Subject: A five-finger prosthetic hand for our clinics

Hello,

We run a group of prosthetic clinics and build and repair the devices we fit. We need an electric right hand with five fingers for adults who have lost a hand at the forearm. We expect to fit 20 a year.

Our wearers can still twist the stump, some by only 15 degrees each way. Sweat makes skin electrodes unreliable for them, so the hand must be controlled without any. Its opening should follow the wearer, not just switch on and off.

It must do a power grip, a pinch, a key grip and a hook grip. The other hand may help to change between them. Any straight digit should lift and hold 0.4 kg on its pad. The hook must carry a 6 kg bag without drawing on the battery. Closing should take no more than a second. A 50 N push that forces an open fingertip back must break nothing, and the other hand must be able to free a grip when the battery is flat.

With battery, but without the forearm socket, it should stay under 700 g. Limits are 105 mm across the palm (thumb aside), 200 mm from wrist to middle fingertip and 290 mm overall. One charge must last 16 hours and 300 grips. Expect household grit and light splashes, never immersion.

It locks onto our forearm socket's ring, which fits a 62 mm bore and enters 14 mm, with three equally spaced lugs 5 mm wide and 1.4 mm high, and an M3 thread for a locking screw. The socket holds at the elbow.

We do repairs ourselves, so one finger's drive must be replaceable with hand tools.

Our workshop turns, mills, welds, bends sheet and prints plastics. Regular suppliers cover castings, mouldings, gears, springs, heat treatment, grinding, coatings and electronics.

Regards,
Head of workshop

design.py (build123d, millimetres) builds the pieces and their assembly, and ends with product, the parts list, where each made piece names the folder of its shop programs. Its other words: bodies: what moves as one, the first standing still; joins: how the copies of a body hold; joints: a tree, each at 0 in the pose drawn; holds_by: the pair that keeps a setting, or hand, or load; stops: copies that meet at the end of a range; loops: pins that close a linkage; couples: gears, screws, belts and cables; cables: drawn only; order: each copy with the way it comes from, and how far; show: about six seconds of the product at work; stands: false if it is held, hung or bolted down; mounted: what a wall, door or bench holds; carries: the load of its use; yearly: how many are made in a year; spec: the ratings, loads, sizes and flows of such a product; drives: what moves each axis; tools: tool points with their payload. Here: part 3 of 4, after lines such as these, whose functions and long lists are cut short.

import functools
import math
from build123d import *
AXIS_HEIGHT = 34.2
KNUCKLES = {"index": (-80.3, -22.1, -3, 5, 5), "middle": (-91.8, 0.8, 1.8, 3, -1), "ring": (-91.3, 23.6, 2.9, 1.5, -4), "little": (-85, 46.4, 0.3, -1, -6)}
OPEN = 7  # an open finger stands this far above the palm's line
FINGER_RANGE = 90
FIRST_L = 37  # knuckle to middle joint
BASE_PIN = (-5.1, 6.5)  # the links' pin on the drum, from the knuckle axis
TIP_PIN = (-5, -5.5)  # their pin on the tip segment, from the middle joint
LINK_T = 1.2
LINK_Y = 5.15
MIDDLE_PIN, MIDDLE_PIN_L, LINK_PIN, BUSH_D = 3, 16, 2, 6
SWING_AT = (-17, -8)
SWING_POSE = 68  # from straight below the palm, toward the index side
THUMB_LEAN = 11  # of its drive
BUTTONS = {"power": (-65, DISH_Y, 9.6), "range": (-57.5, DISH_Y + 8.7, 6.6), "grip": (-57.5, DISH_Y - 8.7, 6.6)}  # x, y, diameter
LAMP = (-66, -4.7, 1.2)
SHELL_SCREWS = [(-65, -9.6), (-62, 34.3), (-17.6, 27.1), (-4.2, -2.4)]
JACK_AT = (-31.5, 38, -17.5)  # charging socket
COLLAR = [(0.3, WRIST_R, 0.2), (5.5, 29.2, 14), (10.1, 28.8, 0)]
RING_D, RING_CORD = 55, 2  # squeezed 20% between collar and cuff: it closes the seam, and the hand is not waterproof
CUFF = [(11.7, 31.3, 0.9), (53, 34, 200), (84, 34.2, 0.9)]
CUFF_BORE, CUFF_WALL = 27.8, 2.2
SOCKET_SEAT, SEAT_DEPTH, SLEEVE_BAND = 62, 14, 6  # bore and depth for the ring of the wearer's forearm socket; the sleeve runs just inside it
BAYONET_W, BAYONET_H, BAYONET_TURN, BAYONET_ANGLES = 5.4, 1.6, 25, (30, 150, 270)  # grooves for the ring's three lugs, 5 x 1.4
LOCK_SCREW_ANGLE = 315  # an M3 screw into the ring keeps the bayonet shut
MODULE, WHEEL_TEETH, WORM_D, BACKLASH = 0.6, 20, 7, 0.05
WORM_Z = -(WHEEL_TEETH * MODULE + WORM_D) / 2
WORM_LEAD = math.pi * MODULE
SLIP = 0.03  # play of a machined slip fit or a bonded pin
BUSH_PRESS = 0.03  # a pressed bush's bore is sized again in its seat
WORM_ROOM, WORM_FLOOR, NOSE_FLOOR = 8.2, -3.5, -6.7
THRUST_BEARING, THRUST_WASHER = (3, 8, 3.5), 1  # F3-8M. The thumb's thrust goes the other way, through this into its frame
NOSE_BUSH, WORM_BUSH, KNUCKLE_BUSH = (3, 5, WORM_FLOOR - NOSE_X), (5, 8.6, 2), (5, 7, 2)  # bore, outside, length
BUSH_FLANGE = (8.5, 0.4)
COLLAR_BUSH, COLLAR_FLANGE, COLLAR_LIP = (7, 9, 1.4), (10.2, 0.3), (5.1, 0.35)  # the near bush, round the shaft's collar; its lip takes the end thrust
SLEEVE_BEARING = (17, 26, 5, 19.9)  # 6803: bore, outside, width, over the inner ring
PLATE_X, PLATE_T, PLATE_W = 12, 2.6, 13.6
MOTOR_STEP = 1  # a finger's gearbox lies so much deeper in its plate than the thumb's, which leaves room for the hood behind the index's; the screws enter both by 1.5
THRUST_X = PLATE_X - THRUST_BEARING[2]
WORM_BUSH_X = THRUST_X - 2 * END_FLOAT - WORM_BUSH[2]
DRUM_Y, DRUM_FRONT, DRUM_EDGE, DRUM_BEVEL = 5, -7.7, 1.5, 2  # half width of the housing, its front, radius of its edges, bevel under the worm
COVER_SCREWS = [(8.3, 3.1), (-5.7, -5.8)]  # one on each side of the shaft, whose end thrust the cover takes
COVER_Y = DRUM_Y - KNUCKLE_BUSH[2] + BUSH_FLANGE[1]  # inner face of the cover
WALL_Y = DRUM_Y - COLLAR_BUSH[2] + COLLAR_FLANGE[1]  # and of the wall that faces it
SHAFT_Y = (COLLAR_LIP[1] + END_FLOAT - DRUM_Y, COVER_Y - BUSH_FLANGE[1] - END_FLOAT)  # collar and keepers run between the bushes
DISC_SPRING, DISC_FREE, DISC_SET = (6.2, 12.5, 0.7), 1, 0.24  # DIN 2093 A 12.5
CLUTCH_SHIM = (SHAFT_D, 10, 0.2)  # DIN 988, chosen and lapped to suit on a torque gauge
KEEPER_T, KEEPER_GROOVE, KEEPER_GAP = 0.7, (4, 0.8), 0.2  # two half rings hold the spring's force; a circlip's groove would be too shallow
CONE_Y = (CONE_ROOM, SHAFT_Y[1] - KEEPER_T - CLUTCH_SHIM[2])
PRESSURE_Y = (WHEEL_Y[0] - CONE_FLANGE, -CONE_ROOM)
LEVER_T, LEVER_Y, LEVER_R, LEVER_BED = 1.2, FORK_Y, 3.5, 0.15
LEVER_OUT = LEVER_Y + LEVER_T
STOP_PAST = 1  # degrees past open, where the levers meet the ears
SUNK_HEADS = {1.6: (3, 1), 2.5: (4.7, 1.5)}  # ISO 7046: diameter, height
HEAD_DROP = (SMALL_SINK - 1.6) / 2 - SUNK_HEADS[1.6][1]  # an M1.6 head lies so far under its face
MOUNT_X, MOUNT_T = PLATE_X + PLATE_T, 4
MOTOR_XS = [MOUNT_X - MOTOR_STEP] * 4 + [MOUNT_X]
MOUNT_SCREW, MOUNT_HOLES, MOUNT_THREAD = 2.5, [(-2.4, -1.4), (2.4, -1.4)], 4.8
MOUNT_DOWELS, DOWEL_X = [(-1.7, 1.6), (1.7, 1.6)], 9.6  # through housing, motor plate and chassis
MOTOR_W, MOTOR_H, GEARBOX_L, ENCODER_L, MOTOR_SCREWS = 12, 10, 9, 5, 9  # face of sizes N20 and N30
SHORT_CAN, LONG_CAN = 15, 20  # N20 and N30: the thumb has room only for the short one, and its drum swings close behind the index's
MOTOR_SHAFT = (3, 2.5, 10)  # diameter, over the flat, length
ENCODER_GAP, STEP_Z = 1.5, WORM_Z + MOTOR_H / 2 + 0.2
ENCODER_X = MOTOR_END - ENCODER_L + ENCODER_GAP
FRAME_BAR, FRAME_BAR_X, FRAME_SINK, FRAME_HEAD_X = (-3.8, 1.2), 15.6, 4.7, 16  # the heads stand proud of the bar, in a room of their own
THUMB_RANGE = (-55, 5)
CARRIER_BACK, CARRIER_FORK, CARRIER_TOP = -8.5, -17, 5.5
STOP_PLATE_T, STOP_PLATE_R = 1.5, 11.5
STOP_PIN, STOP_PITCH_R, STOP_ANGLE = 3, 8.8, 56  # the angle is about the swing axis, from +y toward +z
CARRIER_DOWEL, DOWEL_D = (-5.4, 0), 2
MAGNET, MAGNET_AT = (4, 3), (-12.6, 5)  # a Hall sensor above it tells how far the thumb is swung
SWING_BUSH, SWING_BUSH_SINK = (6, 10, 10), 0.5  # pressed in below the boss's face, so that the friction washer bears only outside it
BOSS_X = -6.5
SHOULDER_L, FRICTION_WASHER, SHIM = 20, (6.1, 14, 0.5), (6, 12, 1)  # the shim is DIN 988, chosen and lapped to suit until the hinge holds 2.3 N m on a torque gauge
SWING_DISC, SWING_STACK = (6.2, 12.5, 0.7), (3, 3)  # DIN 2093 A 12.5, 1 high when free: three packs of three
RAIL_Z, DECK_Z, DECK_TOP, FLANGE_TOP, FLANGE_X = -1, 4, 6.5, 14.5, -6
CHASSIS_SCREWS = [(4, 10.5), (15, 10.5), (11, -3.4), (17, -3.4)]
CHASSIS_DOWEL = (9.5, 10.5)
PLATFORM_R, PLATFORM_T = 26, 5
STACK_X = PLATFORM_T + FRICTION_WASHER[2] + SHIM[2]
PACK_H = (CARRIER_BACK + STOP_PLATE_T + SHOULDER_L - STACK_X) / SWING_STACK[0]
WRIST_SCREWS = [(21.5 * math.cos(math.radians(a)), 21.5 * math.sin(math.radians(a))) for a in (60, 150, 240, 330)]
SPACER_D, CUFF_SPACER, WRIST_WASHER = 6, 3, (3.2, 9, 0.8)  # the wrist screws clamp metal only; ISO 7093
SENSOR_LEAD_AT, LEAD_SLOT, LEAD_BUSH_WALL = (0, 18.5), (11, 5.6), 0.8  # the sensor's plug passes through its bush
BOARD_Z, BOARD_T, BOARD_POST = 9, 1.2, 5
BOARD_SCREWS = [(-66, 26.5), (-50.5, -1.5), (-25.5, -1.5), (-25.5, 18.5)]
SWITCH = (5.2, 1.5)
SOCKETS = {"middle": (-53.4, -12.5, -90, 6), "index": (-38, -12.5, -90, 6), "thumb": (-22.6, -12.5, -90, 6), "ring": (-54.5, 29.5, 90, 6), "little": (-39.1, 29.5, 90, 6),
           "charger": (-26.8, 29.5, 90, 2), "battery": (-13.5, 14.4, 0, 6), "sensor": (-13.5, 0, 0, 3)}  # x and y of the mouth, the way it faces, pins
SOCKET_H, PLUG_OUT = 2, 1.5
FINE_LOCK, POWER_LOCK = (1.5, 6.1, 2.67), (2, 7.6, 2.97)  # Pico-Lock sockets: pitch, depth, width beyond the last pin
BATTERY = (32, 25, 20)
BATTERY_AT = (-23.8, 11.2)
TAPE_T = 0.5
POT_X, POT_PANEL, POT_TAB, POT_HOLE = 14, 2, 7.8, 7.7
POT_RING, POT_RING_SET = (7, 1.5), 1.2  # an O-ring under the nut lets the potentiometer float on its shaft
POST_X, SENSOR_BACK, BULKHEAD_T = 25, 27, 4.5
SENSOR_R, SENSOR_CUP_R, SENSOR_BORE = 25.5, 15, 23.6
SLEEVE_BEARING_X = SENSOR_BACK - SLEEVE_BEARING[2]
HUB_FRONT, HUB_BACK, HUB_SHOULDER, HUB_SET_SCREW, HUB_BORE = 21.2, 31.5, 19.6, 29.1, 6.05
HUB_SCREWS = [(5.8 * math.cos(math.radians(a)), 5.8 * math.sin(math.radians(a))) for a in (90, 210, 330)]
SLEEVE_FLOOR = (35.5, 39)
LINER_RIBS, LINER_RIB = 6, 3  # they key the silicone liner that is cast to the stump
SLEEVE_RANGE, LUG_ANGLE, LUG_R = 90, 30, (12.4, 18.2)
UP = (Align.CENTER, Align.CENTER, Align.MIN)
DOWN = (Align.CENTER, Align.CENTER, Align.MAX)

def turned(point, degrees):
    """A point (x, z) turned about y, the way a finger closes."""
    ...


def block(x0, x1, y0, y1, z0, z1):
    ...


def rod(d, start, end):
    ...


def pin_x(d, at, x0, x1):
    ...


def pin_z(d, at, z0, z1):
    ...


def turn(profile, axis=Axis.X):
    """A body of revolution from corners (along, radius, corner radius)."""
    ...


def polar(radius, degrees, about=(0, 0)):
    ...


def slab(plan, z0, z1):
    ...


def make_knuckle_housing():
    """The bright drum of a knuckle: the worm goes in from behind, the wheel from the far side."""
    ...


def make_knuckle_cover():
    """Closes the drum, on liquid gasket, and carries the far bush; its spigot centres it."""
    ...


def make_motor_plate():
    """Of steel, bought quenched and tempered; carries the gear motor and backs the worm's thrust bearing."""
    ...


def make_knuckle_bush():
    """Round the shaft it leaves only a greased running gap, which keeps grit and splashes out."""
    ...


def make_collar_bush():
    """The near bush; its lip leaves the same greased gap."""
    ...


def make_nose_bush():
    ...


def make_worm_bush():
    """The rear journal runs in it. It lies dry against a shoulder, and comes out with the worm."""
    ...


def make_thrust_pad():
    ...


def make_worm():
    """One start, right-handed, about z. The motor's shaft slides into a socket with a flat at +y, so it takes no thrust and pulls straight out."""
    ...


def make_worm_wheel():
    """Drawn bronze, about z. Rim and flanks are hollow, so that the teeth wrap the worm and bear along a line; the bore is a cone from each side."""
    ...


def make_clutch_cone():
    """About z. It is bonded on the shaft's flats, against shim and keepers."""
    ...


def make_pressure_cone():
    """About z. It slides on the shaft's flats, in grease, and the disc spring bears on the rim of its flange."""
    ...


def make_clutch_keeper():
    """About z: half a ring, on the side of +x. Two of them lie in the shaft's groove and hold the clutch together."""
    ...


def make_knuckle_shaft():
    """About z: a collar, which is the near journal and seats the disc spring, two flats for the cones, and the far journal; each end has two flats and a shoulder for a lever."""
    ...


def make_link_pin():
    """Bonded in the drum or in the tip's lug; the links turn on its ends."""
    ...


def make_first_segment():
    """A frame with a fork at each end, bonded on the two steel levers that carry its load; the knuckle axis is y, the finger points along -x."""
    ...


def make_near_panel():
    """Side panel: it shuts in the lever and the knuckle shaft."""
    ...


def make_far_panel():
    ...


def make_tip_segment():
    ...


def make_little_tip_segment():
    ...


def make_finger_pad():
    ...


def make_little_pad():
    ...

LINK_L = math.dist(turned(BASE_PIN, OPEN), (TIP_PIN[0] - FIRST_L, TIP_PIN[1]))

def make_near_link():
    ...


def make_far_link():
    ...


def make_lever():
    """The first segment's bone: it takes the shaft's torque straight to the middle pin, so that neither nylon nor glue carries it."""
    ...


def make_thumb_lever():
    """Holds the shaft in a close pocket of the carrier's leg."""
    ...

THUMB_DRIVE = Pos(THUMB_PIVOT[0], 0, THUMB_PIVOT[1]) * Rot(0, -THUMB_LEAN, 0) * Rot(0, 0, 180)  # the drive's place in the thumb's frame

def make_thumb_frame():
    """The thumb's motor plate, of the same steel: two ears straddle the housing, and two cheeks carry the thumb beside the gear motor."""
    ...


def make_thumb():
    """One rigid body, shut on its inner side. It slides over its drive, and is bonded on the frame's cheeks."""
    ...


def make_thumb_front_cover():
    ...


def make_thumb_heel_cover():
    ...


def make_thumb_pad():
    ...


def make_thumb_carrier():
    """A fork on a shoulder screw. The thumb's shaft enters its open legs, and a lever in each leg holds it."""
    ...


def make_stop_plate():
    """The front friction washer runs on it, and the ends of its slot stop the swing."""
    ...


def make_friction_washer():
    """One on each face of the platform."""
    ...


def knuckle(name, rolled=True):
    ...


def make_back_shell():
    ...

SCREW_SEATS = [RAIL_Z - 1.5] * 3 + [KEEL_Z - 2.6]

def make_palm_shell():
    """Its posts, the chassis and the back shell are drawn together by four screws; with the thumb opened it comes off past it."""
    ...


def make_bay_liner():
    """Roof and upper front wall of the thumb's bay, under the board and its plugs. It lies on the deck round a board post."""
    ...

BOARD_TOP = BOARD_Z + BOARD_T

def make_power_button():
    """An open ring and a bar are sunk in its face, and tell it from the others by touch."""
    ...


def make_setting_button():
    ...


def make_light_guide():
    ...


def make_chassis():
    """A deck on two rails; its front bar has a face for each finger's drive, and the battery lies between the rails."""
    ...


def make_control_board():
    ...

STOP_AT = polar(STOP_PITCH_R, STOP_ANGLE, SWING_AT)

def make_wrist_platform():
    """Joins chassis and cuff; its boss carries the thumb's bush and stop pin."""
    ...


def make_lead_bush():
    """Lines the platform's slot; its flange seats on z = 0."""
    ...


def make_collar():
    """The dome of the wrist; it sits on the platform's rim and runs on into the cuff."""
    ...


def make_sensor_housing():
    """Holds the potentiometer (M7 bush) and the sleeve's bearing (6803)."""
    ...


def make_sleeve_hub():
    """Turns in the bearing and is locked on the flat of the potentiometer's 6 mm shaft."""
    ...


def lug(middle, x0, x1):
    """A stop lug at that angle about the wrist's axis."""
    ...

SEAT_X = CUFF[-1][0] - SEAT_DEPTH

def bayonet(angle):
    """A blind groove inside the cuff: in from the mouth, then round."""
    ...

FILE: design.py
def make_cuff():
    """Its mouth locks on the forearm socket, which hangs from the elbow and takes weight and torque."""
    (x0, _, _), (x1, r1, _), (x2, _, _) = CUFF
    wall, seat, screw_x = SENSOR_BACK + BULKHEAD_T, SOCKET_SEAT / 2, SEAT_X + SEAT_DEPTH / 2
    with BuildPart() as cuff:
        add(turn([(x0, CUFF_BORE, 0.4), *CUFF, (x2, seat + 0.6), (x2 - 0.6, seat), (SEAT_X - SLEEVE_BAND - 2, seat), (x1 + 6, r1 - CUFF_WALL), (x1, r1 - CUFF_WALL, 60), (wall, CUFF_BORE + 2, 2), (wall, SENSOR_BORE / 2), (SENSOR_BACK, SENSOR_BORE / 2), (SENSOR_BACK, CUFF_BORE)]))
        add([lug(90 + side * (SLEEVE_RANGE + LUG_ANGLE), wall - 1, SLEEVE_FLOOR[0] - 0.5) for side in (-1, 1)])  # stops of the sleeve
        add([cut for at in WRIST_SCREWS for cut in (pin_x(SPACER_D + 0.2, at, SENSOR_BACK, wall), pin_x(WRIST_WASHER[1] + 0.6, at, SENSOR_BACK + CUFF_SPACER, SLEEVE_FLOOR[0]))], mode=Mode.SUBTRACT)
        add([*map(bayonet, BAYONET_ANGLES), rod(3.4, (screw_x, 0, 0), (screw_x, *polar(40, LOCK_SCREW_ANGLE)))], mode=Mode.SUBTRACT)
    return cuff.part


def make_stump_sleeve():
    """The cup that the stump turns; a band at its mouth runs in the cuff."""
    front, floor = SLEEVE_FLOOR
    end, mouth = SEAT_X - 0.5, SOCKET_SEAT / 2 - 0.4
    with BuildPart() as sleeve:
        add(turn([(SENSOR_BACK, SLEEVE_BEARING[0] / 2 + 0.15), (SENSOR_BACK, HUB_SHOULDER / 2), (SENSOR_BACK + 1, 11), (front, 11), (front, 27, 12), (end - SLEEVE_BAND - 2, mouth - 1), (end - SLEEVE_BAND, mouth), (end, mouth, 0.6), (end, mouth - 2, 1), (floor - 1.5, 25.4, 10.5),
                  (floor - 1.5, 14), (floor, 10), (floor, 3.4), (HUB_BACK, 3.4), (HUB_BACK, SLEEVE_BEARING[0] / 2 + 0.15)]))
        add(lug(90, SENSOR_BACK + BULKHEAD_T + 0.5, front + 1))
        add([rod(LINER_RIB, (front + 11, *polar(26.1, angle)), (end - 3, *polar(mouth - 2.2, angle))) for angle in range(0, 360, 360 // LINER_RIBS)])
        add([cut for at in HUB_SCREWS for cut in (pin_x(2.8, at, HUB_BACK, floor), pin_x(5, at, floor - 2.6, floor))], mode=Mode.SUBTRACT)
    return sleeve.part


# ---------------------------------------------------------------- bought parts
def hex_socket(across_flats, z0, z1):
    return slab([polar(across_flats / math.sqrt(3), 60 * k) for k in range(6)], z0, z1)


def cap_screw(d, length):
    """ISO 4762."""
    head, key = {2: (3.8, 1.5), 2.5: (4.5, 2), 3: (5.5, 2.5)}[d]
    with BuildPart() as screw:
        Cylinder(head / 2, d, align=UP)
        Cylinder(d / 2, length, align=DOWN)
        add(hex_socket(key, d / 2, d), mode=Mode.SUBTRACT)
    return screw.part


def make_board_screw():
    return cap_screw(2, 5)


def make_mount_screw():
    return cap_screw(MOUNT_SCREW, 10)


def make_shell_screw():
    return cap_screw(2, 12)


def make_heel_screw():
    return cap_screw(2, 20)


def make_hub_screw():
    return cap_screw(2.5, 10)


def make_chassis_screw():
    return cap_screw(3, 10)


def make_wrist_screw():
    return cap_screw(3, 30)


def countersunk_screw(d, length):
    """ISO 7046."""
    head, height = SUNK_HEADS[d]
    with BuildPart() as screw:
        add(turn([(0, 0), (0, head / 2), ((head - d) / 2 - height, head / 2), (-height, d / 2), (-length, d / 2), (-length, 0)], Axis.Z))
        add([block(-d / 2, d / 2, -d / 8, d / 8, -3 * d / 8, 0), block(-d / 8, d / 8, -d / 2, d / 2, -3 * d / 8, 0)], mode=Mode.SUBTRACT)
    return screw.part


def make_motor_screw():
    return countersunk_screw(1.6, 3)


def make_thumb_motor_screw():
    return countersunk_screw(1.6, 4)


def make_cover_screw():
    return countersunk_screw(1.6, 6)


def make_frame_screw():
    return countersunk_screw(MOUNT_SCREW, 8)


def grub_screw(d, length):
    """ISO 4026."""
    with BuildPart() as screw:
        add(turn([(0, 0), (0, d / 2), (d / 8 - length, d / 2), (-length, 3 * d / 8), (-length, 0)], Axis.Z))
        add(hex_socket(0.45 * d, -d / 2, 0), mode=Mode.SUBTRACT)
    return screw.part


def make_hub_set_screw():
    return grub_screw(3, 6)


def dowel(d, length):
    with BuildPart() as pin:
        Cylinder(d / 2, length, align=UP)
        chamfer(pin.edges().filter_by(GeomType.CIRCLE), d / 10)
    return pin.part


def make_middle_pin():
    return dowel(MIDDLE_PIN, MIDDLE_PIN_L)


def make_dowel():
    """ISO 8734, hardened."""
    return dowel(DOWEL_D, 8)


def make_stop_pin():
    return dowel(STOP_PIN, 12)


def make_magnet():
    with BuildPart() as magnet:
        Cylinder(MAGNET[0] / 2, MAGNET[1], align=UP)
        chamfer(magnet.edges().filter_by(GeomType.CIRCLE), 0.15)
    return magnet.part


def ring(bore, outside, width, edge=0.0):
    with BuildPart() as part:
        Cylinder(outside / 2, width, align=UP)
        Hole(bore / 2)
        if edge:
            chamfer(part.edges().filter_by(GeomType.CIRCLE), edge)
    return part.part


def make_insert():
    with BuildPart() as insert:
        Cylinder(1.5, 4, align=DOWN)
        Hole(1)
    return insert.part


def make_middle_bush():
    return ring(MIDDLE_PIN + SLIP, BUSH_D, 6, 0.2)


def make_swing_bush():
    return ring(SWING_BUSH[0] + SLIP, SWING_BUSH[1] + BUSH_PRESS, SWING_BUSH[2], 0.3)


def make_shim():
    return ring(*SHIM)


def make_clutch_shim():
    return ring(*CLUTCH_SHIM)


def disc_spring(bore, outside, t, height):
    """Pressed down to that height; its rim lies on z = 0."""
    with BuildPart() as disc:
        add(turn([(0, outside / 2), (t, outside / 2), (height, bore / 2), (height - t, bore / 2)], Axis.Z))
    return disc.part


def make_disc_spring():
    return disc_spring(*DISC_SPRING, DISC_FREE - DISC_SET)


def make_swing_spring():
    return disc_spring(*SWING_DISC, PACK_H - (SWING_STACK[1] - 1) * SWING_DISC[2])


def make_thrust_shaft_washer():
    bore, outside, _ = THRUST_BEARING
    return ring(bore, outside - 0.2, THRUST_WASHER)


def make_thrust_housing_washer():
    """With the balls and their cage."""
    bore, outside, width = THRUST_BEARING
    r0, r1, seat = bore / 2 + 0.1, outside / 2, width - THRUST_WASHER
    with BuildPart() as part:
        add(turn([(THRUST_WASHER, r0 + 0.4), (THRUST_WASHER, r1 - 0.5), (seat, r1 - 0.5), (seat, r1), (width, r1), (width, r0), (seat, r0), (seat, r0 + 0.4)], Axis.Z))
    return part.part


def make_collar_spacer():
    return ring(WRIST_WASHER[0], SPACER_D, POST_X - PLATFORM_T, 0.15)


def make_cuff_spacer():
    return ring(WRIST_WASHER[0], SPACER_D, CUFF_SPACER, 0.15)


def make_wrist_washer():
    return ring(*WRIST_WASHER)


def make_sleeve_inner_ring():
    bore, _, width, over = SLEEVE_BEARING
    return ring(bore, over, width)


def make_sleeve_outer_ring():
    """With the balls and their cage."""
    bore, outside, width, over = SLEEVE_BEARING
    r0, r1, r2 = over / 2 + 0.05, (outside + bore - over) / 2, outside / 2
    with BuildPart() as part:
        add(turn([(0, r1), (0, r2), (width, r2), (width, r1), (width - 0.3, r1), (width - 0.3, r0), (0.3, r0), (0.3, r1)], Axis.Z))
    return part.part


def make_potentiometer_ring():
    with BuildPart() as part:
        Torus(sum(POT_RING) / 2, POT_RING[1] / 2)
    return part.part


def make_wrist_ring():
    with BuildPart() as part:
        Torus((RING_D + RING_CORD) / 2, RING_CORD / 2)
    return part.part


def gear_motor(can_length):
    """Gearbox front on z = 0, can and encoder toward -z."""
    end = -GEARBOX_L - can_length
    board, tail = end - ENCODER_GAP, end - ENCODER_L
    can = lambda z0, z1: pin_z(MOTOR_W, (0, 0), z0, z1) & block(-MOTOR_W, MOTOR_W, -MOTOR_H / 2, MOTOR_H / 2, z0, z1)
    with BuildPart() as motor:
        add([block(-MOTOR_W / 2, MOTOR_W / 2, -MOTOR_H / 2, MOTOR_H / 2, z0, z1) for z0, z1 in ((-1.5, 0), (-5.6, -4.9), (-GEARBOX_L, 1 - GEARBOX_L))])  # gearbox plates
        add([pin_z(2, (side * (MOTOR_W / 2 - 1.1), side * (1.1 - MOTOR_H / 2)), -GEARBOX_L, 0) for side in (-1, 1)])
        add([pin_z(5.8, (-1.8, -1.8), -GEARBOX_L, -5), pin_z(4, (0, 0), 0, 0.8), can(end, -GEARBOX_L)])
        add([pin_z(5, (0, 0), end - 2, end), can(board - 1, board), pin_z(1, (0, 0), tail, end), pin_z(7.6, (0, 0), tail, tail + 2)])  # encoder board and magnet
        add([pin_z(MOTOR_SHAFT[0] + 0.06, (0, 0), -2, 1), *(pin_z(1.6, (side * MOTOR_SCREWS / 2, 0), -2, 1) for side in (-1, 1))], mode=Mode.SUBTRACT)
    return motor.part


def make_short_gear_motor():
    return gear_motor(SHORT_CAN)


def make_long_gear_motor():
    return gear_motor(LONG_CAN)


def make_motor_shaft():
    d, flat, length = MOTOR_SHAFT
    with BuildPart() as shaft:
        add([pin_z(d, (0, 0), -4.5, length), pin_z(6.6, (0, 0), -4.5, -1.7)])  # with the last gear
        add(block(-d, d, flat - d / 2, d, 1, length), mode=Mode.SUBTRACT)
    return shaft.part


def make_shoulder_screw():
    """ISO 7379, 6 x 20, M5: the shoulder's end lies on z = 0."""
    top = SHOULDER_L + 4.5
    with BuildPart() as screw:
        add(turn([(-9.5, 0), (-9.5, 2), (-9, 2.5), (-2.4, 2.5), (-2.4, 1.93), (0, 1.93), (0, 3), (SHOULDER_L - 2, 3), (SHOULDER_L - 2, 2.8), (SHOULDER_L, 2.8), (SHOULDER_L, 5), (top - 0.4, 5), (top, 4.6), (top, 0)], Axis.Z))
        add(hex_socket(3, top - 2.4, top), mode=Mode.SUBTRACT)
    return screw.part


def make_potentiometer():
    """16 mm, M7 bush; it seats on z = 0, lugs toward -y."""
    with BuildPart() as body:
        add([pin_z(16.5, (0, 0), -8.5, 0), pin_z(7, (0, 0), 0, 7), block(-7, 7, -12.5, 0, -3.3, -1.9), block(POT_TAB - 0.45, POT_TAB + 0.45, -1.2, 1.2, -0.5, 1.5)])
        add([block(x - 1.1, x + 1.1, -17.5, 0, -3.8, -3.3) for x in (-5, 0, 5)])
        add([pin_z(6.12, (0, 0), -1.5, 7), *(pin_z(1.2, (x, -16.5), -4, -3) for x in (-5, 0, 5))], mode=Mode.SUBTRACT)
    return body.part


def make_potentiometer_shaft():
    with BuildPart() as shaft:
        add(turn([(-1.4, 0), (-1.4, 3), (19.5, 3), (20, 2.5), (20, 0)], Axis.Z))
        add(block(-4, 4, 1.5, 4, 10, 20), mode=Mode.SUBTRACT)
    return shaft.part


def make_potentiometer_nut():
    seat = POT_PANEL + POT_RING_SET
    with BuildPart() as nut:
        add([pin_z(11.6, (0, 0), seat, seat + 0.5), hex_socket(10, seat + 0.5, seat + 2.5)])
        add(pin_z(7, (0, 0), 0, 9), mode=Mode.SUBTRACT)
    return nut.part


def make_charging_socket():
    """For a 3.5 x 1.35 plug; its flange seats on z = 0, its tags point to -z."""
    with BuildPart() as body:
        add(turn([(-12, 0), (-12, 4), (0, 4), (0, 5.1), (1, 5.1), (1.5, 4.6), (1.5, 1.95), (-7.5, 1.95), (-7.5, 0.65), (0.5, 0.65), (0.5, 0)], Axis.Z))
        add([block(-0.8, 0.8, y - 0.15, y + 0.15, -17, -12) for y in (-2.6, 0, 2.6)])
    return body.part


def make_charging_socket_nut():
    with BuildPart() as nut:
        add(hex_socket(10, -4, -2))
        add(pin_z(8, (0, 0), -5, 0), mode=Mode.SUBTRACT)
    return nut.part


def make_battery():
    """Two pouch cells in series, under one sleeve with their protection board."""
    with BuildPart() as pack:
        Box(*BATTERY, align=DOWN)
        fillet(pack.edges(), 2)
    return pack.part


def make_battery_tape():
    with BuildPart() as tape:
        add(block(-14, 10, -10, 10, -TAPE_T, 0))
    return tape.part


def make_switch():
    with BuildPart() as switch:
        Box(SWITCH[0], SWITCH[0], SWITCH[1] - 0.6, align=UP)
        Cylinder(1, SWITCH[1], align=UP)
    return switch.part


def socket(pins, series=FINE_LOCK):
    """Pico-Lock: its mouth lies on x = 0 and faces +x."""
    pitch, depth, beyond_pin = series
    half = pitch * (pins - 1) / 2
    with BuildPart() as part:
        add(block(-depth, 0, -half - beyond_pin, half + beyond_pin, 0, SOCKET_H))
        add(block(-4.5, 0, -half - 1.5, half + 1.5, 0.3, SOCKET_H - 0.25), mode=Mode.SUBTRACT)
    return part.part


def plug(pins, series=FINE_LOCK):
    half = series[0] * (pins - 1) / 2
    with BuildPart() as part:
        add([block(-4.5, 0, -half - 1.47, half + 1.47, 0.33, SOCKET_H - 0.28), block(0, PLUG_OUT, -half - 2.5, half + 2.5, 0.2, SOCKET_H)])
    return part.part


def make_motor_socket():
    return socket(6)


def make_motor_plug():
    return plug(6)


def make_rear_socket():
    """The battery's: no other plug fits it, and its plug fits no other."""
    return socket(6, POWER_LOCK)


def make_rear_plug():
    return plug(6, POWER_LOCK)


def make_sensor_socket():
    return socket(3)


def make_sensor_plug():
    return plug(3)


def make_charger_socket():
    return socket(2)


def make_charger_plug():
    return plug(2)


# ---------------------------------------------------------------- places
HAND = Pos(0, 0, AXIS_HEIGHT)
TO_X, TO_Y, FLIP = Rot(0, 90, 0), Rot(-90, 0, 0), Rot(0, 180, 0)  # a piece's z along +x, +y, -z
FINGERS = list(KNUCKLES)
DIGITS = [*FINGERS, "thumb"]
SWING = HAND * Pos(0, *SWING_AT)
THUMB = SWING * Rot(-SWING_POSE, 0, 0)
DRIVES = [*(HAND * knuckle(name) for name in FINGERS), THUMB * THUMB_DRIVE]
WHEEL_ANGLES = [OPEN] * 4 + [90 - THUMB_LEAN]
SHAFTS = [drive * Rot(0, angle, 0) for drive, angle in zip(DRIVES, WHEEL_ANGLES)]
WORMS = [drive * Pos(0, 0, WORM_Z) * TO_X * Rot(0, 0, 180 + WHEEL_TEETH * angle) for drive, angle in zip(DRIVES, WHEEL_ANGLES)]
MOTORS = [drive * Pos(x, 0, WORM_Z) * Rot(0, -90, 90) for drive, x in zip(DRIVES, MOTOR_XS)]
MOTOR_SHAFTS = [worm * Pos(0, 0, x) * FLIP for worm, x in zip(WORMS, MOTOR_XS)]
FIRSTS = SHAFTS[:4]
TIPS = [first * Pos(-FIRST_L, 0, 0) for first in FIRSTS]
LINK_ROOT = turned(BASE_PIN, OPEN)
LINK_SLOPE = math.degrees(math.atan2(LINK_ROOT[1] - TIP_PIN[1], LINK_ROOT[0] + FIRST_L - TIP_PIN[0]))
LINKS = [first * Pos(LINK_ROOT[0], 0, LINK_ROOT[1]) * Rot(0, -LINK_SLOPE, 0) for first in FIRSTS]
CLUTCHES = [shaft * TO_Y for shaft in SHAFTS]
PACKS = [SWING * Pos(STACK_X + (k + k % 2) * PACK_H, 0, 0) * TO_X * Rot(0, 180 * (k % 2), 0) for k in range(SWING_STACK[0])]  # every other one is turned over
POT = HAND * Plane((POT_X, 0, 0), x_dir=(0, -1, 0), z_dir=(1, 0, 0)).location
JACK = HAND * Pos(*JACK_AT) * FLIP * Rot(0, 0, 90)
PORTS = {name: HAND * Pos(x, y, BOARD_TOP) * Rot(0, 0, way) for name, (x, y, way, _) in SOCKETS.items()}
CAPS = [HAND * Pos(x, y, 0) for x, y, _ in BUTTONS.values()]

if __name__ == "__main__":
    housing, cover, plate, worm, wheel, shaft = make_knuckle_housing(), make_knuckle_cover(), make_motor_plate(), make_worm(), make_worm_wheel(), make_knuckle_shaft()
    short_motor, long_motor, motor_shaft = make_short_gear_motor(), make_long_gear_motor(), make_motor_shaft()
    motor_screw, cover_screw, mount_screw = make_motor_screw(), make_cover_screw(), make_mount_screw()
    knuckle_bush, nose_bush, worm_bush, thrust_pad, pin = make_knuckle_bush(), make_nose_bush(), make_worm_bush(), make_thrust_pad(), make_dowel()
    collar_bush, shaft_washer, housing_washer = make_collar_bush(), make_thrust_shaft_washer(), make_thrust_housing_washer()
    cone, pressure_cone, clutch_spring, clutch_shim, keeper = make_clutch_cone(), make_pressure_cone(), make_disc_spring(), make_clutch_shim(), make_clutch_keeper()
    first, near_panel, far_panel, tip, pad, finger_lever = make_first_segment(), make_near_panel(), make_far_panel(), make_tip_segment(), make_finger_pad(), make_lever()
    near_link, far_link, link_pin, middle_pin, middle_bush = make_near_link(), make_far_link(), make_link_pin(), make_middle_pin(), make_middle_bush()
    assembly = Compound(children=[
        HAND * make_chassis(),  # Chassis-1
        HAND * make_wrist_platform(),  # Wrist platform-1
        HAND * make_back_shell(),  # Back shell-1
        HAND * make_palm_shell(),  # Palm shell-1
        HAND * make_bay_liner(),  # Bay liner-1
        *[drive * housing for drive in DRIVES],  # Knuckle housing
        *[drive * cover for drive in DRIVES],  # Knuckle cover
        *[drive * plate for drive in DRIVES[:4]],  # Motor plate
        DRIVES[4] * make_thumb_frame(),  # Thumb frame-1
        *[place * short_motor for place in MOTORS[::4]],  # Short gear motor
        *[place * motor_shaft for place in MOTOR_SHAFTS[::4]],  # Short motor shaft
        *[place * long_motor for place in MOTORS[1:4]],  # Long gear motor
        *[place * motor_shaft for place in MOTOR_SHAFTS[1:4]],  # Long motor shaft
        *[place * worm for place in WORMS],  # Worm
        *[place * Pos(0, 0, THRUST_X) * shaft_washer for place in WORMS],  # Thrust bearing shaft washer
        *[drive * Pos(THRUST_X, 0, WORM_Z) * TO_X * housing_washer for drive in DRIVES],  # Thrust bearing housing washer
        *[place * wheel for place in CLUTCHES],  # Worm wheel
        *[place * cone for place in CLUTCHES],  # Clutch cone
        *[place * pressure_cone for place in CLUTCHES],  # Pressure cone
        *[place * shaft for place in CLUTCHES],  # Knuckle shaft
        *[place * Pos(0, 0, PRESSURE_Y[0]) * FLIP * clutch_spring for place in CLUTCHES],  # Disc spring
        *[place * Pos(0, 0, CONE_Y[1]) * clutch_shim for place in CLUTCHES],  # Clutch shim
        *[place * Pos(0, 0, SHAFT_Y[1] - KEEPER_T) * Rot(0, 0, 180 * k) * keeper for place in CLUTCHES for k in (0, 1)],  # Clutch keeper
        *[drive * TO_Y * Pos(0, 0, COVER_Y - BUSH_FLANGE[1]) * knuckle_bush for drive in DRIVES],  # Knuckle bush
        *[drive * TO_Y * FLIP * Pos(0, 0, WALL_Y - COLLAR_FLANGE[1]) * collar_bush for drive in DRIVES],  # Collar bush
        *[drive * Pos(NOSE_FLOOR, 0, WORM_Z) * TO_X * thrust_pad for drive in DRIVES],  # Thrust pad
        *[drive * Pos(WORM_FLOOR, 0, WORM_Z) * TO_X * FLIP * nose_bush for drive in DRIVES],  # Nose bush
        *[drive * Pos(WORM_BUSH_X + WORM_BUSH[2], 0, WORM_Z) * TO_X * FLIP * worm_bush for drive in DRIVES],  # Worm bush
        *[drive * Pos(PLATE_X + HEAD_DROP, side * MOTOR_SCREWS / 2, WORM_Z) * TO_X * FLIP * motor_screw for drive in DRIVES[:4] for side in (-1, 1)],  # Motor screw
        *[DRIVES[4] * Pos(PLATE_X + HEAD_DROP, side * MOTOR_SCREWS / 2, WORM_Z) * TO_X * FLIP * make_thumb_motor_screw() for side in (-1, 1)],  # Thumb motor screw
        *[drive * Pos(x, DRUM_Y - HEAD_DROP, z) * TO_Y * cover_screw for drive in DRIVES for x, z in COVER_SCREWS],  # Cover screw

        *[drive * Pos(MOUNT_X + MOUNT_T, *at) * TO_X * mount_screw for drive in DRIVES[:4] for at in MOUNT_HOLES],  # Mount screw
        *[drive * Pos(DOWEL_X, *at) * TO_X * pin for drive in DRIVES[:4] for at in MOUNT_DOWELS],  # Mount dowel
        *[DRIVES[4] * Pos(FRAME_HEAD_X, *at) * TO_X * make_frame_screw() for at in MOUNT_HOLES],  # Frame screw
        *[place * first for place in FIRSTS],  # First segment
        *[place * near_panel for place in FIRSTS],  # Near panel
        *[place * far_panel for place in FIRSTS],  # Far panel
        *[place * Pos(0, y, 0) * Rot(90, 0, 0) * finger_lever for place in FIRSTS for y in (-LEVER_Y, LEVER_OUT)],  # Lever
        *[SHAFTS[4] * Pos(0, y, 0) * Rot(90, 0, 0) * make_thumb_lever() for y in (-LEVER_Y, LEVER_OUT)],  # Thumb lever
        *[place * tip for place in TIPS[:3]],  # Tip segment
        *[place * pad for place in TIPS[:3]],  # Finger pad
        TIPS[3] * make_little_tip_segment(),  # Little tip segment-1
        TIPS[3] * make_little_pad(),  # Little pad-1
        *[place * Pos(0, -MIDDLE_PIN_L / 2, 0) * TO_Y * middle_pin for place in TIPS],  # Middle pin
        *[place * Pos(0, -3, 0) * TO_Y * middle_bush for place in TIPS],  # Middle bush
        *[place * Pos(0, -LINK_Y, 0) * Rot(90, 0, 0) * near_link for place in LINKS],  # Near link
        *[place * Pos(0, LINK_Y + LINK_T, 0) * Rot(90, 0, 0) * far_link for place in LINKS],  # Far link
        *[place * Pos(x, 0, 0) * TO_Y * link_pin for place in LINKS for x in (0, -LINK_L)],  # Link pin
        THUMB * make_thumb(),  # Thumb-1
        THUMB * make_thumb_front_cover(),  # Thumb front cover-1
        THUMB * make_thumb_heel_cover(),  # Thumb heel cover-1
        THUMB * make_thumb_pad(),  # Thumb pad-1
        THUMB * make_thumb_carrier(),  # Thumb carrier-1
        THUMB * Plane.YZ.offset(CARRIER_BACK).location * make_stop_plate(),  # Stop plate-1
        THUMB * Pos(CARRIER_BACK + STOP_PLATE_T, 0, 0) * TO_X * make_shoulder_screw(),  # Shoulder screw-1
        SWING * Pos(BOSS_X + SWING_BUSH_SINK, 0, 0) * TO_X * make_swing_bush(),  # Swing bush-1
        *[SWING * Pos(x, 0, 0) * TO_X * make_friction_washer() for x in (BOSS_X - FRICTION_WASHER[2], PLATFORM_T)],  # Friction washer
        SWING * Pos(STACK_X - SHIM[2], 0, 0) * TO_X * make_shim(),  # Shim-1
        *[pack * Pos(0, 0, k * SWING_DISC[2]) * make_swing_spring() for pack in PACKS for k in range(SWING_STACK[1])],  # Swing spring
        THUMB * Pos(*MAGNET_AT, CARRIER_TOP - MAGNET[1]) * make_magnet(),  # Magnet-1
        THUMB * Pos(CARRIER_BACK + STOP_PLATE_T - 8.1, *CARRIER_DOWEL) * TO_X * pin,  # Carrier dowel-1
        HAND * Pos(CARRIER_BACK + 0.1, *STOP_AT) * TO_X * make_stop_pin(),  # Stop pin-1
        HAND * Pos(-5, *CHASSIS_DOWEL) * TO_X * pin,  # Chassis dowel-1
        *[HAND * Pos(PLATFORM_T, *at) * TO_X * make_chassis_screw() for at in CHASSIS_SCREWS],  # Chassis screw
        HAND * Plane.YZ.offset(PLATFORM_T).location * Pos(*SENSOR_LEAD_AT) * make_lead_bush(),  # Lead bush-1
        HAND * Pos(0, 0, BOARD_Z) * make_control_board(),  # Control board-1
        *[HAND * Pos(*at, BOARD_TOP) * make_board_screw() for at in BOARD_SCREWS],  # Board screw
        *[place * Pos(0, 0, BOARD_TOP) * make_switch() for place in CAPS],  # Switch
        CAPS[0] * make_power_button(),  # Power button-1
        *[place * make_setting_button() for place in CAPS[1:]],  # Setting button
        HAND * Pos(*LAMP[:2], 0) * make_light_guide(),  # Light guide-1
        *[PORTS[name] * make_motor_socket() for name in DIGITS],  # Motor socket
        *[PORTS[name] * make_motor_plug() for name in DIGITS],  # Motor plug
        PORTS["battery"] * make_rear_socket(),  # Rear socket-1
        PORTS["battery"] * make_rear_plug(),  # Rear plug-1
        PORTS["sensor"] * make_sensor_socket(),  # Sensor socket-1
        PORTS["sensor"] * make_sensor_plug(),  # Sensor plug-1
        PORTS["charger"] * make_charger_socket(),  # Charger socket-1
        PORTS["charger"] * make_charger_plug(),  # Charger plug-1
        HAND * Pos(*BATTERY_AT, DECK_Z) * make_battery_tape(),  # Battery tape-1
        HAND * Pos(*BATTERY_AT, DECK_Z - TAPE_T) * make_battery(),  # Battery-1
        JACK * make_charging_socket(),  # Charging socket-1
        JACK * make_charging_socket_nut(),  # Charging socket nut-1
        *[HAND * Pos(*at, DECK_TOP) * FLIP * make_insert() for at in SHELL_SCREWS],  # Insert
        *[HAND * Pos(*at, SCREW_SEATS[0]) * FLIP * make_shell_screw() for at in SHELL_SCREWS[:3]],  # Shell screw
        HAND * Pos(*SHELL_SCREWS[3], SCREW_SEATS[3]) * FLIP * make_heel_screw(),  # Heel screw-1
        HAND * make_collar(),  # Collar-1
        HAND * Pos((COLLAR[-1][0] + CUFF[0][0]) / 2, 0, 0) * TO_X * make_wrist_ring(),  # Wrist ring-1
        HAND * make_cuff(),  # Cuff-1
        *[HAND * Pos(PLATFORM_T, *at) * TO_X * make_collar_spacer() for at in WRIST_SCREWS],  # Collar spacer
        *[HAND * Pos(SENSOR_BACK, *at) * TO_X * make_cuff_spacer() for at in WRIST_SCREWS],  # Cuff spacer
        *[HAND * Pos(SENSOR_BACK + CUFF_SPACER, *at) * TO_X * make_wrist_washer() for at in WRIST_SCREWS],  # Wrist washer
        *[HAND * Pos(SENSOR_BACK + CUFF_SPACER + WRIST_WASHER[2], *at) * TO_X * make_wrist_screw() for at in WRIST_SCREWS],  # Wrist screw
        HAND * make_sensor_housing(),  # Sensor housing-1
        POT * make_potentiometer(),  # Potentiometer-1
        POT * make_potentiometer_shaft(),  # Potentiometer shaft-1
        POT * Pos(0, 0, POT_PANEL + POT_RING_SET / 2) * make_potentiometer_ring(),  # Potentiometer ring-1
        POT * make_potentiometer_nut(),  # Potentiometer nut-1
        HAND * Pos(SLEEVE_BEARING_X, 0, 0) * TO_X * make_sleeve_inner_ring(),  # Sleeve bearing inner ring-1
        HAND * Pos(SLEEVE_BEARING_X, 0, 0) * TO_X * make_sleeve_outer_ring(),  # Sleeve bearing outer ring-1
        HAND * make_sleeve_hub(),  # Sleeve hub-1
        HAND * Pos(HUB_SET_SCREW, 0, -7.5) * FLIP * make_hub_set_screw(),  # Hub set screw-1
        HAND * make_stump_sleeve(),  # Stump sleeve-1
        *[HAND * Pos(SLEEVE_FLOOR[1] - 2.6, *at) * TO_X * make_hub_screw() for at in HUB_SCREWS],  # Hub screw
    ])


# ---------------------------------------------------------------- product
def spot(place, x=0, y=0, z=0):
    return [round(v, 4) for v in (place * Pos(x, y, z)).position]


def way(place, x=0, y=0, z=0):
    return [round(v, 5) for v in (place * Pos(x, y, z)).position - place.position]


def copies(name, *numbers):
    return [f"{name}-{n}" for n in numbers]


def put(names, place=None, direction=None, travel=20, **more):
    step = {"put": [names] if isinstance(names, str) else names, **more}
    return {**step, "from": way(place, *direction), "travel": travel} if direction else step


X, Y, Z, BACK_X, BACK_Y, BACK_Z = (1, 0, 0), (0, 1, 0), (0, 0, 1), (-1, 0, 0), (0, -1, 0), (0, 0, -1)
TIP_NAMES, PAD_NAMES = [*copies("Tip segment", 1, 2, 3), "Little tip segment-1"], [*copies("Finger pad", 1, 2, 3), "Little pad-1"]
MOTOR_NAMES = [[f"{size} gear motor-{n}", f"{size} motor shaft-{n}"] for size, n in (("Short", 1), ("Long", 1), ("Long", 2), ("Long", 3), ("Short", 2))]
PLATE_NAMES = [*copies("Motor plate", 1, 2, 3, 4), "Thumb frame-1"]
SWING_SPRINGS = copies("Swing spring", 1, 2, 3, 6, 5, 4, 7, 8, 9)  # from the platform to the screw's head


def pair(name, n):
    """The two copies that belong to digit n."""
    return copies(name, 2 * n - 1, 2 * n)


def clutch(n):
    """In the order in which they go on the shaft."""
    return [*(f"{name}-{n}" for name in ("Knuckle shaft", "Disc spring", "Pressure cone", "Worm wheel", "Clutch cone", "Clutch shim")), *pair("Clutch keeper", n)]


def levers(n):
    return pair("Lever", n) if n < 5 else pair("Thumb lever", 1)


def thrust_bearing(n):
    return [f"Thrust bearing {part} washer-{n}" for part in ("shaft", "housing")]


def drive_steps(n):
    """The clutch, set on the bench, goes into the drum from the side; the worm is screwed into mesh from behind, and the gear motor is plugged into it."""
    drive, worm, (shaft, *stack) = DRIVES[n - 1], WORMS[n - 1], clutch(n)
    motor, screws = put(f"@motor {n}", drive, X, 22), pair("Motor screw", n) if n < 5 else pair("Thumb motor screw", 1)
    mount = [put(pair("Mount dowel", n), drive, X), motor] if n < 5 else [motor, *(put(name, drive, X, 35) for name in pair("Frame screw", 1))]
    return [{"group": f"motor {n}", "steps": [put(MOTOR_NAMES[n - 1]), put(PLATE_NAMES[n - 1], drive, BACK_X, 25), put(screws, drive, BACK_X), put(thrust_bearing(n), drive, BACK_X)]},
            {"group": f"clutch {n}", "steps": [put(shaft), *(put(name, drive, Y) for name in stack[:-2]), *(put(name, CLUTCHES[n - 1], side) for name, side in zip(stack[-2:], (X, BACK_X)))]},
            {"group": f"cover {n}", "steps": [put(f"Knuckle cover-{n}"), put(f"Knuckle bush-{n}", drive, BACK_Y)]},
            {"group": f"drive {n}", "steps": [put(f"Knuckle housing-{n}"), put(f"Thrust pad-{n}", drive, X, 25), put(f"Nose bush-{n}", drive, X, 25), put(f"Collar bush-{n}", drive, Y),
                                              put(f"@clutch {n}", drive, Y), put(f"@cover {n}", drive, Y), put(pair("Cover screw", n), drive, Y),
                                              put(f"Worm-{n}", drive, X, lead=WORM_LEAD, at=spot(worm)), put(f"Worm bush-{n}", drive, X), *mount]}]


def lever_steps(n):
    return [put(name, SHAFTS[n - 1], side) for name, side in zip(levers(n), (BACK_Y, Y))]


def finger_steps(n):
    first = FIRSTS[n - 1]
    return [*drive_steps(n),
            {"group": f"tip {n}", "steps": [put(TIP_NAMES[n - 1]), put(f"Middle bush-{n}", first, Y), put(PAD_NAMES[n - 1], first, BACK_Z)]},
            {"group": FINGERS[n - 1], "steps": [put(f"@drive {n}"), put(f"Link pin-{2 * n - 1}", first, Y), put(f"Near link-{n}", first, BACK_Y), put(f"Far link-{n}", first, Y),
                                                *lever_steps(n), put(f"First segment-{n}", path=[way(first, -12), way(first, -40, 0, -1.5)]),
                                                put(f"Near panel-{n}", first, BACK_Y), put(f"Far panel-{n}", first, Y), put(f"@tip {n}", first, BACK_X, 25),
                                                put(f"Middle pin-{n}", first, BACK_Y), put(f"Link pin-{2 * n}", first, BACK_Y)]}]


def made(folder, material, finish):
    return {"folder": folder, "material": material, "finish": finish}


def lead(d, *points):
    return {"d": d, "finish": "dark grey plastic", "through": [[body, spot(place, *at), way(place, *along)] for body, place, at, along in points]}


def port(name, aside=0):
    return "frame", PORTS[name], (PLUG_OUT, aside, SOCKET_H / 2 + 0.2), BACK_X


def fixed(at, along):
    return "frame", HAND, at, along


BEIGE, GREY = "#cfc8b4 paint", "#4a4e50 rubber"
ALUMINIUM, STRIP = "aluminium 6061-T6", "stainless spring steel 301"
# High-power windings; rated torque, and torque at 1.8 A
MOTOR_TORQUES = {"Short": (0.047, 0.18), "Long": (0.087, 0.19)}
MOTOR_RPM, WORM_EFFICIENCY = 360, 0.38  # friction 0.1 in the greased mesh, the bushes and the thrust pad; the thumb's ball thrust bearing loses no more than the pad
DOWEL = {"bought": "dowel pin ISO 8734 2 x 8, hardened", "material": "hardened steel", "finish": "hardened steel", "grams": 0.2}
DISC = {"material": "spring steel 51CrV4", "finish": "blackened spring steel", "flexible": True}
THRUST_UNIT = {"bought": "thrust ball bearing F3-8M, 3 x 8 x 3.5", "material": "bearing steel 100Cr6", "finish": "hardened steel"}
POT_UNIT = "position potentiometer 16 mm, conductive plastic, 5 million turns, 10k linear, D shaft 20, M7"
JACK_UNIT = "DC charging socket for a 3.5 x 1.35 plug, with M8 nut, 12 V 1 A"
SHORT_LEAD_X = ENCODER_X + 0.5 - MOTOR_STEP
LONG_LEAD_X = SHORT_LEAD_X + LONG_CAN - SHORT_CAN


def thread(male, d, pitch, start, end):
    return {"male": male, "d": d, "pitch": pitch, "from": list(start), "to": list(end)}


def motor_unit(size, frame, grams):
    name = f"micro metal gear motor 100:1, size {frame}, 7.4 V 1.8 A, {MOTOR_RPM} rpm, {MOTOR_TORQUES[size][1]} N m, Hall encoder"
    holes = [thread(False, 1.6, 0.35, (side * MOTOR_SCREWS / 2, 0, 0), (side * MOTOR_SCREWS / 2, 0, -1.5)) for side in (-1, 1)]
    return {f"{size} gear motor": {"bought": name, "material": "steel", "finish": "zinc steel", "grams": grams, "threads": holes},
            f"{size} motor shaft": {"bought": name, "material": "steel", "finish": "steel", "grams": 1.5}}


def drive_of(digit, motor):
    rated, peak = (round(torque * WHEEL_TEETH * WORM_EFFICIENCY, 2) for torque in MOTOR_TORQUES[motor[0].split()[0]])
    return {"joint": f"{digit} knuckle", "by": motor, "rated": rated, "peak": peak, "speed": 6 * MOTOR_RPM / WHEEL_TEETH, "brake": True}


def connector(pins, pitch=1.5, amps=3):
    return {"bought": f"Pico-Lock {pitch:.1f} connector, {pins} pins, {amps} A, keyed", "material": "PA6", "finish": "black plastic", "grams": 0.02 * pins * pitch}


def spacer(length, grams):
    return {"bought": f"aluminium round spacer M3 x {length}, plain, outside 6", "material": "aluminium", "finish": "aluminium", "grams": grams}


product = {
    "name": "Five-finger prosthetic",
    "yearly": 20,
    "pieces": {
        "Chassis": made("chassis", "aluminium 7075-T6", "aluminium"),
        "Wrist platform": made("wrist_platform", ALUMINIUM, "aluminium"),
        "Back shell": made("back_shell", "PA12", BEIGE),
        "Palm shell": made("palm_shell", "PA12", BEIGE),
        "Bay liner": made("bay_liner", "PA12", BEIGE),
        "Knuckle housing": made("knuckle_housing", "aluminium 7075-T6", "polished aluminium"),
        "Knuckle cover": made("knuckle_cover", "aluminium 7075-T6", "polished aluminium"),
        "Motor plate": made("motor_plate", "alloy steel 42CrMo4", "zinc steel"),
        "Worm": made("worm", "case-hardening steel 16MnCr5", "steel"),
        "Worm wheel": made("worm_wheel", "phosphor bronze", "bronze"),
        "Clutch cone": made("clutch_cone", "alloy steel 42CrMo4", "steel"),
        "Knuckle shaft": made("knuckle_shaft", "stainless steel 420", "stainless steel"),
        "First segment": made("first_segment", "PA12", BEIGE),
        "Near panel": made("near_panel", "PA12", BEIGE),
        "Far panel": made("far_panel", "PA12", BEIGE),
        "Lever": made("lever", STRIP, "stainless steel"),
        "Thumb lever": made("thumb_lever", STRIP, "stainless steel"),
        "Tip segment": made("tip_segment", "PA12", BEIGE),
        "Little tip segment": made("little_tip_segment", "PA12", BEIGE),
        "Finger pad": made("finger_pad", "rubber NBR", GREY),
        "Little pad": made("little_pad", "rubber NBR", GREY),
        "Near link": made("near_link", STRIP, "stainless steel"),
        "Far link": made("far_link", STRIP, "stainless steel"),
        "Link pin": made("link_pin", "stainless steel 420", "stainless steel"),
        "Thumb": made("thumb", "PA12", BEIGE),
        "Thumb front cover": made("thumb_front_cover", "PA12", BEIGE),
        "Thumb heel cover": made("thumb_heel_cover", "PA12", BEIGE),
        "Thumb pad": made("thumb_pad", "rubber NBR", GREY),
        "Thumb carrier": made("thumb_carrier", "aluminium 7075-T6", "aluminium"),
        "Stop plate": made("stop_plate", STRIP, "stainless steel"),
        "Control board": made("control_board", "FR4", "green"),
        "Power button": made("power_button", "silicone", GREY),
        "Setting button": made("setting_button", "silicone", GREY),
        "Light guide": made("light_guide", "acrylic", "#2fe6a8 plastic"),
        "Collar": made("collar", "PA12", BEIGE),
        "Cuff": made("cuff", "PA12", BEIGE),
        "Sensor housing": made("sensor_housing", ALUMINIUM, "aluminium"),
        "Sleeve hub": made("sleeve_hub", ALUMINIUM, "aluminium"),
        "Stump sleeve": made("stump_sleeve", "PA12", "white plastic"),
        "Lead bush": made("lead_bush", "PA12", "white plastic"),
        "Knuckle bush": made("knuckle_bush", "phosphor bronze", "bronze"),
        "Collar bush": made("collar_bush", "phosphor bronze", "bronze"),
        "Nose bush": made("nose_bush", "phosphor bronze", "bronze"),
        "Worm bush": made("worm_bush", "phosphor bronze", "bronze"),
        "Thrust pad": made("thrust_pad", "bearing steel 100Cr6", "hardened steel"),
        "Thumb frame": made("thumb_frame", "alloy steel 42CrMo4", "zinc steel"),
        "Friction washer": made("friction_washer", "phosphor bronze", "bronze"),
        "Pressure cone": made("pressure_cone", "alloy steel 42CrMo4", "steel"),
        "Clutch keeper": made("clutch_keeper", STRIP, "stainless steel"),
        **motor_unit("Short", "N20", 10.5),
        **motor_unit("Long", "N30", 13.5),
        "Disc spring": {**DISC, "bought": "disc spring DIN 2093 A, 12.5 x 6.2 x 0.7, 660 N", "grams": 0.51},
        "Swing spring": {**DISC, "bought": "disc spring DIN 2093 A, 12.5 x 6.2 x 0.7, 660 N", "grams": 0.51},
        "Thrust bearing shaft washer": {**THRUST_UNIT, "grams": 0.32},
        "Thrust bearing housing washer": {**THRUST_UNIT, "grams": 0.52},
        "Clutch shim": {"bought": "shim ring 5 x 10 x 0.2, steel, DIN 988", "material": "steel", "finish": "steel", "grams": 0.09},
        "Sleeve bearing inner ring": {"bought": "BEARING 6803"},
        "Sleeve bearing outer ring": {"bought": "BEARING 6803"},
        "Middle bush": {"bought": "sintered bronze bush 3 x 6 x 6", "material": "sintered bronze SINT-A50, oil-soaked", "finish": "bronze", "grams": 0.84},
        "Swing bush": {"bought": "sintered bronze bush 6 x 10 x 10", "material": "sintered bronze SINT-A50, oil-soaked", "finish": "bronze", "grams": 3.3},
        "Hub set screw": {"bought": "ISO4026 M3x6"},
        "Motor screw": {"bought": "countersunk screw ISO 7046 M1.6 x 3", "material": "stainless steel", "finish": "stainless steel", "grams": 0.06, "threads": [thread(True, 1.6, 0.35, (0, 0, -1), (0, 0, -3))]},
        "Thumb motor screw": {"bought": "countersunk screw ISO 7046 M1.6 x 4", "material": "stainless steel", "finish": "stainless steel", "grams": 0.07, "threads": [thread(True, 1.6, 0.35, (0, 0, -1), (0, 0, -4))]},
        "Cover screw": {"bought": "countersunk screw ISO 7046 M1.6 x 6", "material": "stainless steel", "finish": "stainless steel", "grams": 0.1, "threads": [thread(True, 1.6, 0.35, (0, 0, -1), (0, 0, -6))]},
        "Frame screw": {"bought": "countersunk screw ISO 7046 M2.5 x 8, A2-70", "material": "stainless steel", "finish": "stainless steel", "grams": 0.34, "threads": [thread(True, 2.5, 0.45, (0, 0, -1.5), (0, 0, -8))]},
        "Mount screw": {"bought": "ISO4762 M2.5x10"},
        "Heel screw": {"bought": "ISO4762 M2x20"},
        "Board screw": {"bought": "ISO4762 M2x5"},
        "Shell screw": {"bought": "ISO4762 M2x12"},
        "Hub screw": {"bought": "ISO4762 M2.5x10"},
        "Chassis screw": {"bought": "ISO4762 M3x10"},
        "Wrist screw": {"bought": "ISO4762 M3x30"},
        "Wrist washer": {"bought": "large or penny washer ISO7093 M3, 9 x 0.8, zinc steel", "material": "steel", "finish": "zinc steel", "grams": 0.35},
        "Collar spacer": spacer(POST_X - PLATFORM_T, 1.09), "Cuff spacer": spacer(CUFF_SPACER, 0.16),
        "Insert": {"bought": "INSERT M2x4"},
        "Middle pin": {**DOWEL, "bought": "dowel pin ISO 8734 3 x 16, hardened, blackened", "finish": "blackened steel", "grams": 0.88},
        "Carrier dowel": DOWEL, "Mount dowel": DOWEL, "Chassis dowel": DOWEL,
        "Stop pin": {**DOWEL, "bought": "dowel pin ISO 8734 3 x 12, hardened", "grams": 0.66},
        "Magnet": {"bought": "MAGNET 4x3"},
        "Shoulder screw": {"bought": "shoulder screw 6 x 20, M5, ISO 7379, 12.9", "material": "alloy steel 12.9", "finish": "blackened steel", "grams": 8.2, "threads": [thread(True, 5, 0.8, (0, 0, -2.4), (0, 0, -9.5))]},
        "Shim": {"bought": "shim ring 6 x 12 x 1, steel, DIN 988", "material": "steel", "finish": "steel", "grams": 0.67},
        "Potentiometer ring": {"bought": "ORING 7x1.5"},
        "Wrist ring": {"bought": "ORING 55x2"},
        "Potentiometer": {"bought": POT_UNIT, "material": "zinc steel", "finish": "zinc steel", "grams": 6.5, "threads": [thread(True, 7, 0.75, (0, 0, 1), (0, 0, 7))]},
        "Potentiometer shaft": {"bought": POT_UNIT, "material": "aluminium", "finish": "aluminium", "grams": 1.6},
        "Potentiometer nut": {"bought": POT_UNIT, "material": "nickel brass", "finish": "nickel", "grams": 0.8, "threads": [thread(False, 7, 0.75, (0, 0, 3.2), (0, 0, 5.7))]},
        "Charging socket": {"bought": JACK_UNIT, "material": "pa6, glass-filled", "finish": "black plastic", "grams": 1, "threads": [thread(True, 8, 0.75, (0, 0, -12), (0, 0, 0))]},
        "Charging socket nut": {"bought": JACK_UNIT, "material": "brass, nickel-plated", "finish": "nickel", "grams": 0.62, "threads": [thread(False, 8, 0.75, (0, 0, -3.9), (0, 0, -2.1))]},
        "Battery": {"bought": "lithium polymer pack 2S, 7.4 V, 0.58 Ah, 11 A, with protection, balancer and thermistor", "material": "lithium polymer", "finish": "blue plastic", "grams": 32},
        "Battery tape": {"bought": "double-sided foam tape 0.5", "material": "foam", "finish": "grey foam", "grams": 0.3},
        "Switch": {"bought": "tactile switch SKQG, 5.2 x 5.2 x 1.5, 3.4 N", "material": "PA6", "finish": "steel", "grams": 0.07},
        "Motor socket": connector(6), "Motor plug": connector(6), "Rear socket": connector(6, 2, 5), "Rear plug": connector(6, 2, 5),
        "Sensor socket": connector(3), "Sensor plug": connector(3), "Charger socket": connector(2), "Charger plug": connector(2),
    },
    "bodies": {
        "frame": ["Chassis-1"],
        **{body: names for n, name in enumerate(FINGERS, 1) for body, names in {
            f"{name} first": [f"First segment-{n}", f"Near panel-{n}", f"Far panel-{n}", f"Middle pin-{n}", *clutch(n), *levers(n)],
            f"{name} tip": [TIP_NAMES[n - 1], PAD_NAMES[n - 1], f"Middle bush-{n}", f"Link pin-{2 * n}"],
            f"{name} near link": [f"Near link-{n}"], f"{name} far link": [f"Far link-{n}"]}.items()},
        **{f"{name} worm": [f"Worm-{n}", MOTOR_NAMES[n - 1][1], thrust_bearing(n)[0]] for n, name in enumerate(DIGITS, 1)},
        "carrier": ["Thumb carrier-1", "Stop plate-1", "Carrier dowel-1", "Shoulder screw-1", "Shim-1", *SWING_SPRINGS, "Magnet-1", *clutch(5), *levers(5)],
        "thumb": ["Thumb-1", "Thumb front cover-1", "Thumb heel cover-1", "Thumb pad-1", "Knuckle housing-5", "Knuckle cover-5", *pair("Cover screw", 5), "Thumb frame-1", MOTOR_NAMES[4][0], "Thrust pad-5", "Nose bush-5", "Worm bush-5",
                  "Knuckle bush-5", "Collar bush-5", thrust_bearing(5)[1], *pair("Thumb motor screw", 1), *pair("Frame screw", 1)],
        "sleeve": ["Stump sleeve-1", "Sleeve hub-1", "Sleeve bearing inner ring-1", "Potentiometer shaft-1", "Hub set screw-1", *copies("Hub screw", 1, 2, 3)],
    },
    # Link pins and pads are bonded for good; levers, middle pins, the fixed clutch cones, their keepers and the thumb take an epoxy that lets go at 80 C, side panels, thumb covers and the liner a glue that peels. Every screw and nut gets a medium threadlocker.
    "joins": [
        *(join for n in range(1, 5) for join in (
            [f"Near panel-{n}", f"First segment-{n}", "glue"], [f"Far panel-{n}", f"First segment-{n}", "glue"], *([name, f"Knuckle housing-{n}", "glue"] for name in pair("Mount dowel", n)),
            [f"Middle pin-{n}", f"First segment-{n}", "press"], *([f"Middle pin-{n}", name, "glue"] for name in levers(n)), [f"Middle bush-{n}", TIP_NAMES[n - 1], "press"], [PAD_NAMES[n - 1], TIP_NAMES[n - 1], "glue"],
            [f"Link pin-{2 * n - 1}", f"Knuckle housing-{n}", "glue"], [f"Link pin-{2 * n}", TIP_NAMES[n - 1], "glue"], [f"Insert-{n}", "Back shell-1", "press"])),
        *(join for n, fork in enumerate([*copies("First segment", 1, 2, 3, 4), "Thumb carrier-1"], 1) for join in (
            *([name, other, "glue"] for name in levers(n) for other in (fork, f"Knuckle shaft-{n}")), [f"Clutch cone-{n}", f"Knuckle shaft-{n}", "glue"], *([name, f"Knuckle shaft-{n}", "glue"] for name in pair("Clutch keeper", n)),
            [f"Collar bush-{n}", f"Knuckle housing-{n}", "press"], [f"Knuckle bush-{n}", f"Knuckle cover-{n}", "press"], [f"Nose bush-{n}", f"Knuckle housing-{n}", "press"])),
        ["Magnet-1", "Thumb carrier-1", "glue"],
        *([name, "Thumb-1", "glue"] for name in ("Thumb frame-1", "Thumb front cover-1", "Thumb heel cover-1", "Thumb pad-1")),
        ["Carrier dowel-1", "Thumb carrier-1", "glue"], ["Stop pin-1", "Wrist platform-1", "glue"], ["Swing bush-1", "Wrist platform-1", "press"], ["Chassis dowel-1", "Chassis-1", "glue"],
        *([name, "Control board-1", "solder"] for name in (*copies("Switch", 1, 2, 3), *copies("Motor socket", 1, 2, 3, 4, 5), "Rear socket-1", "Sensor socket-1", "Charger socket-1")),
        ["Battery tape-1", "Chassis-1", "glue"], ["Battery-1", "Battery tape-1", "glue"], ["Light guide-1", "Back shell-1", "glue"],
        ["Lead bush-1", "Wrist platform-1", "glue"], ["Bay liner-1", "Chassis-1", "glue"],
    ],
    "joints": [
        *(joint for name, first, tip, link in zip(FINGERS, FIRSTS, TIPS, LINKS) for joint in (
            {"name": f"{name} knuckle", "type": "hinge", "on": "frame", "moves": f"{name} first", "at": spot(first), "axis": way(first, *BACK_Y), "range": [-STOP_PAST, FINGER_RANGE]},
            {"name": f"{name} middle joint", "type": "hinge", "on": f"{name} first", "moves": f"{name} tip", "at": spot(tip), "axis": way(tip, *BACK_Y)},
            *({"name": f"{name} {side} link", "type": "hinge", "on": "frame", "moves": f"{name} {side} link", "at": spot(link, 0, y), "axis": way(link, *BACK_Y)} for side, y in (("near", -LINK_Y - LINK_T / 2), ("far", LINK_Y + LINK_T / 2))))),
        {"name": "thumb swing", "type": "hinge", "on": "frame", "moves": "carrier", "at": spot(SWING), "axis": list(X), "range": [0, SWING_POSE], "holds_by": ["Friction washer-1", "Stop plate-1"]},
        {"name": "thumb knuckle", "type": "hinge", "on": "carrier", "moves": "thumb", "at": spot(DRIVES[4]), "axis": way(THUMB, *Y), "range": [THUMB_RANGE[0] - STOP_PAST, THUMB_RANGE[1]]},
        *({"name": f"{name} worm", "type": "hinge", "on": "thumb" if name == "thumb" else "frame", "moves": f"{name} worm", "at": spot(worm), "axis": way(worm, *(Z if name == "thumb" else BACK_Z))} for name, worm in zip(DIGITS, WORMS)),
        {"name": "sleeve", "type": "hinge", "on": "frame", "moves": "sleeve", "at": spot(HAND, SLEEVE_BEARING_X), "axis": list(X), "range": [-SLEEVE_RANGE, SLEEVE_RANGE], "holds_by": "hand"},
    ],
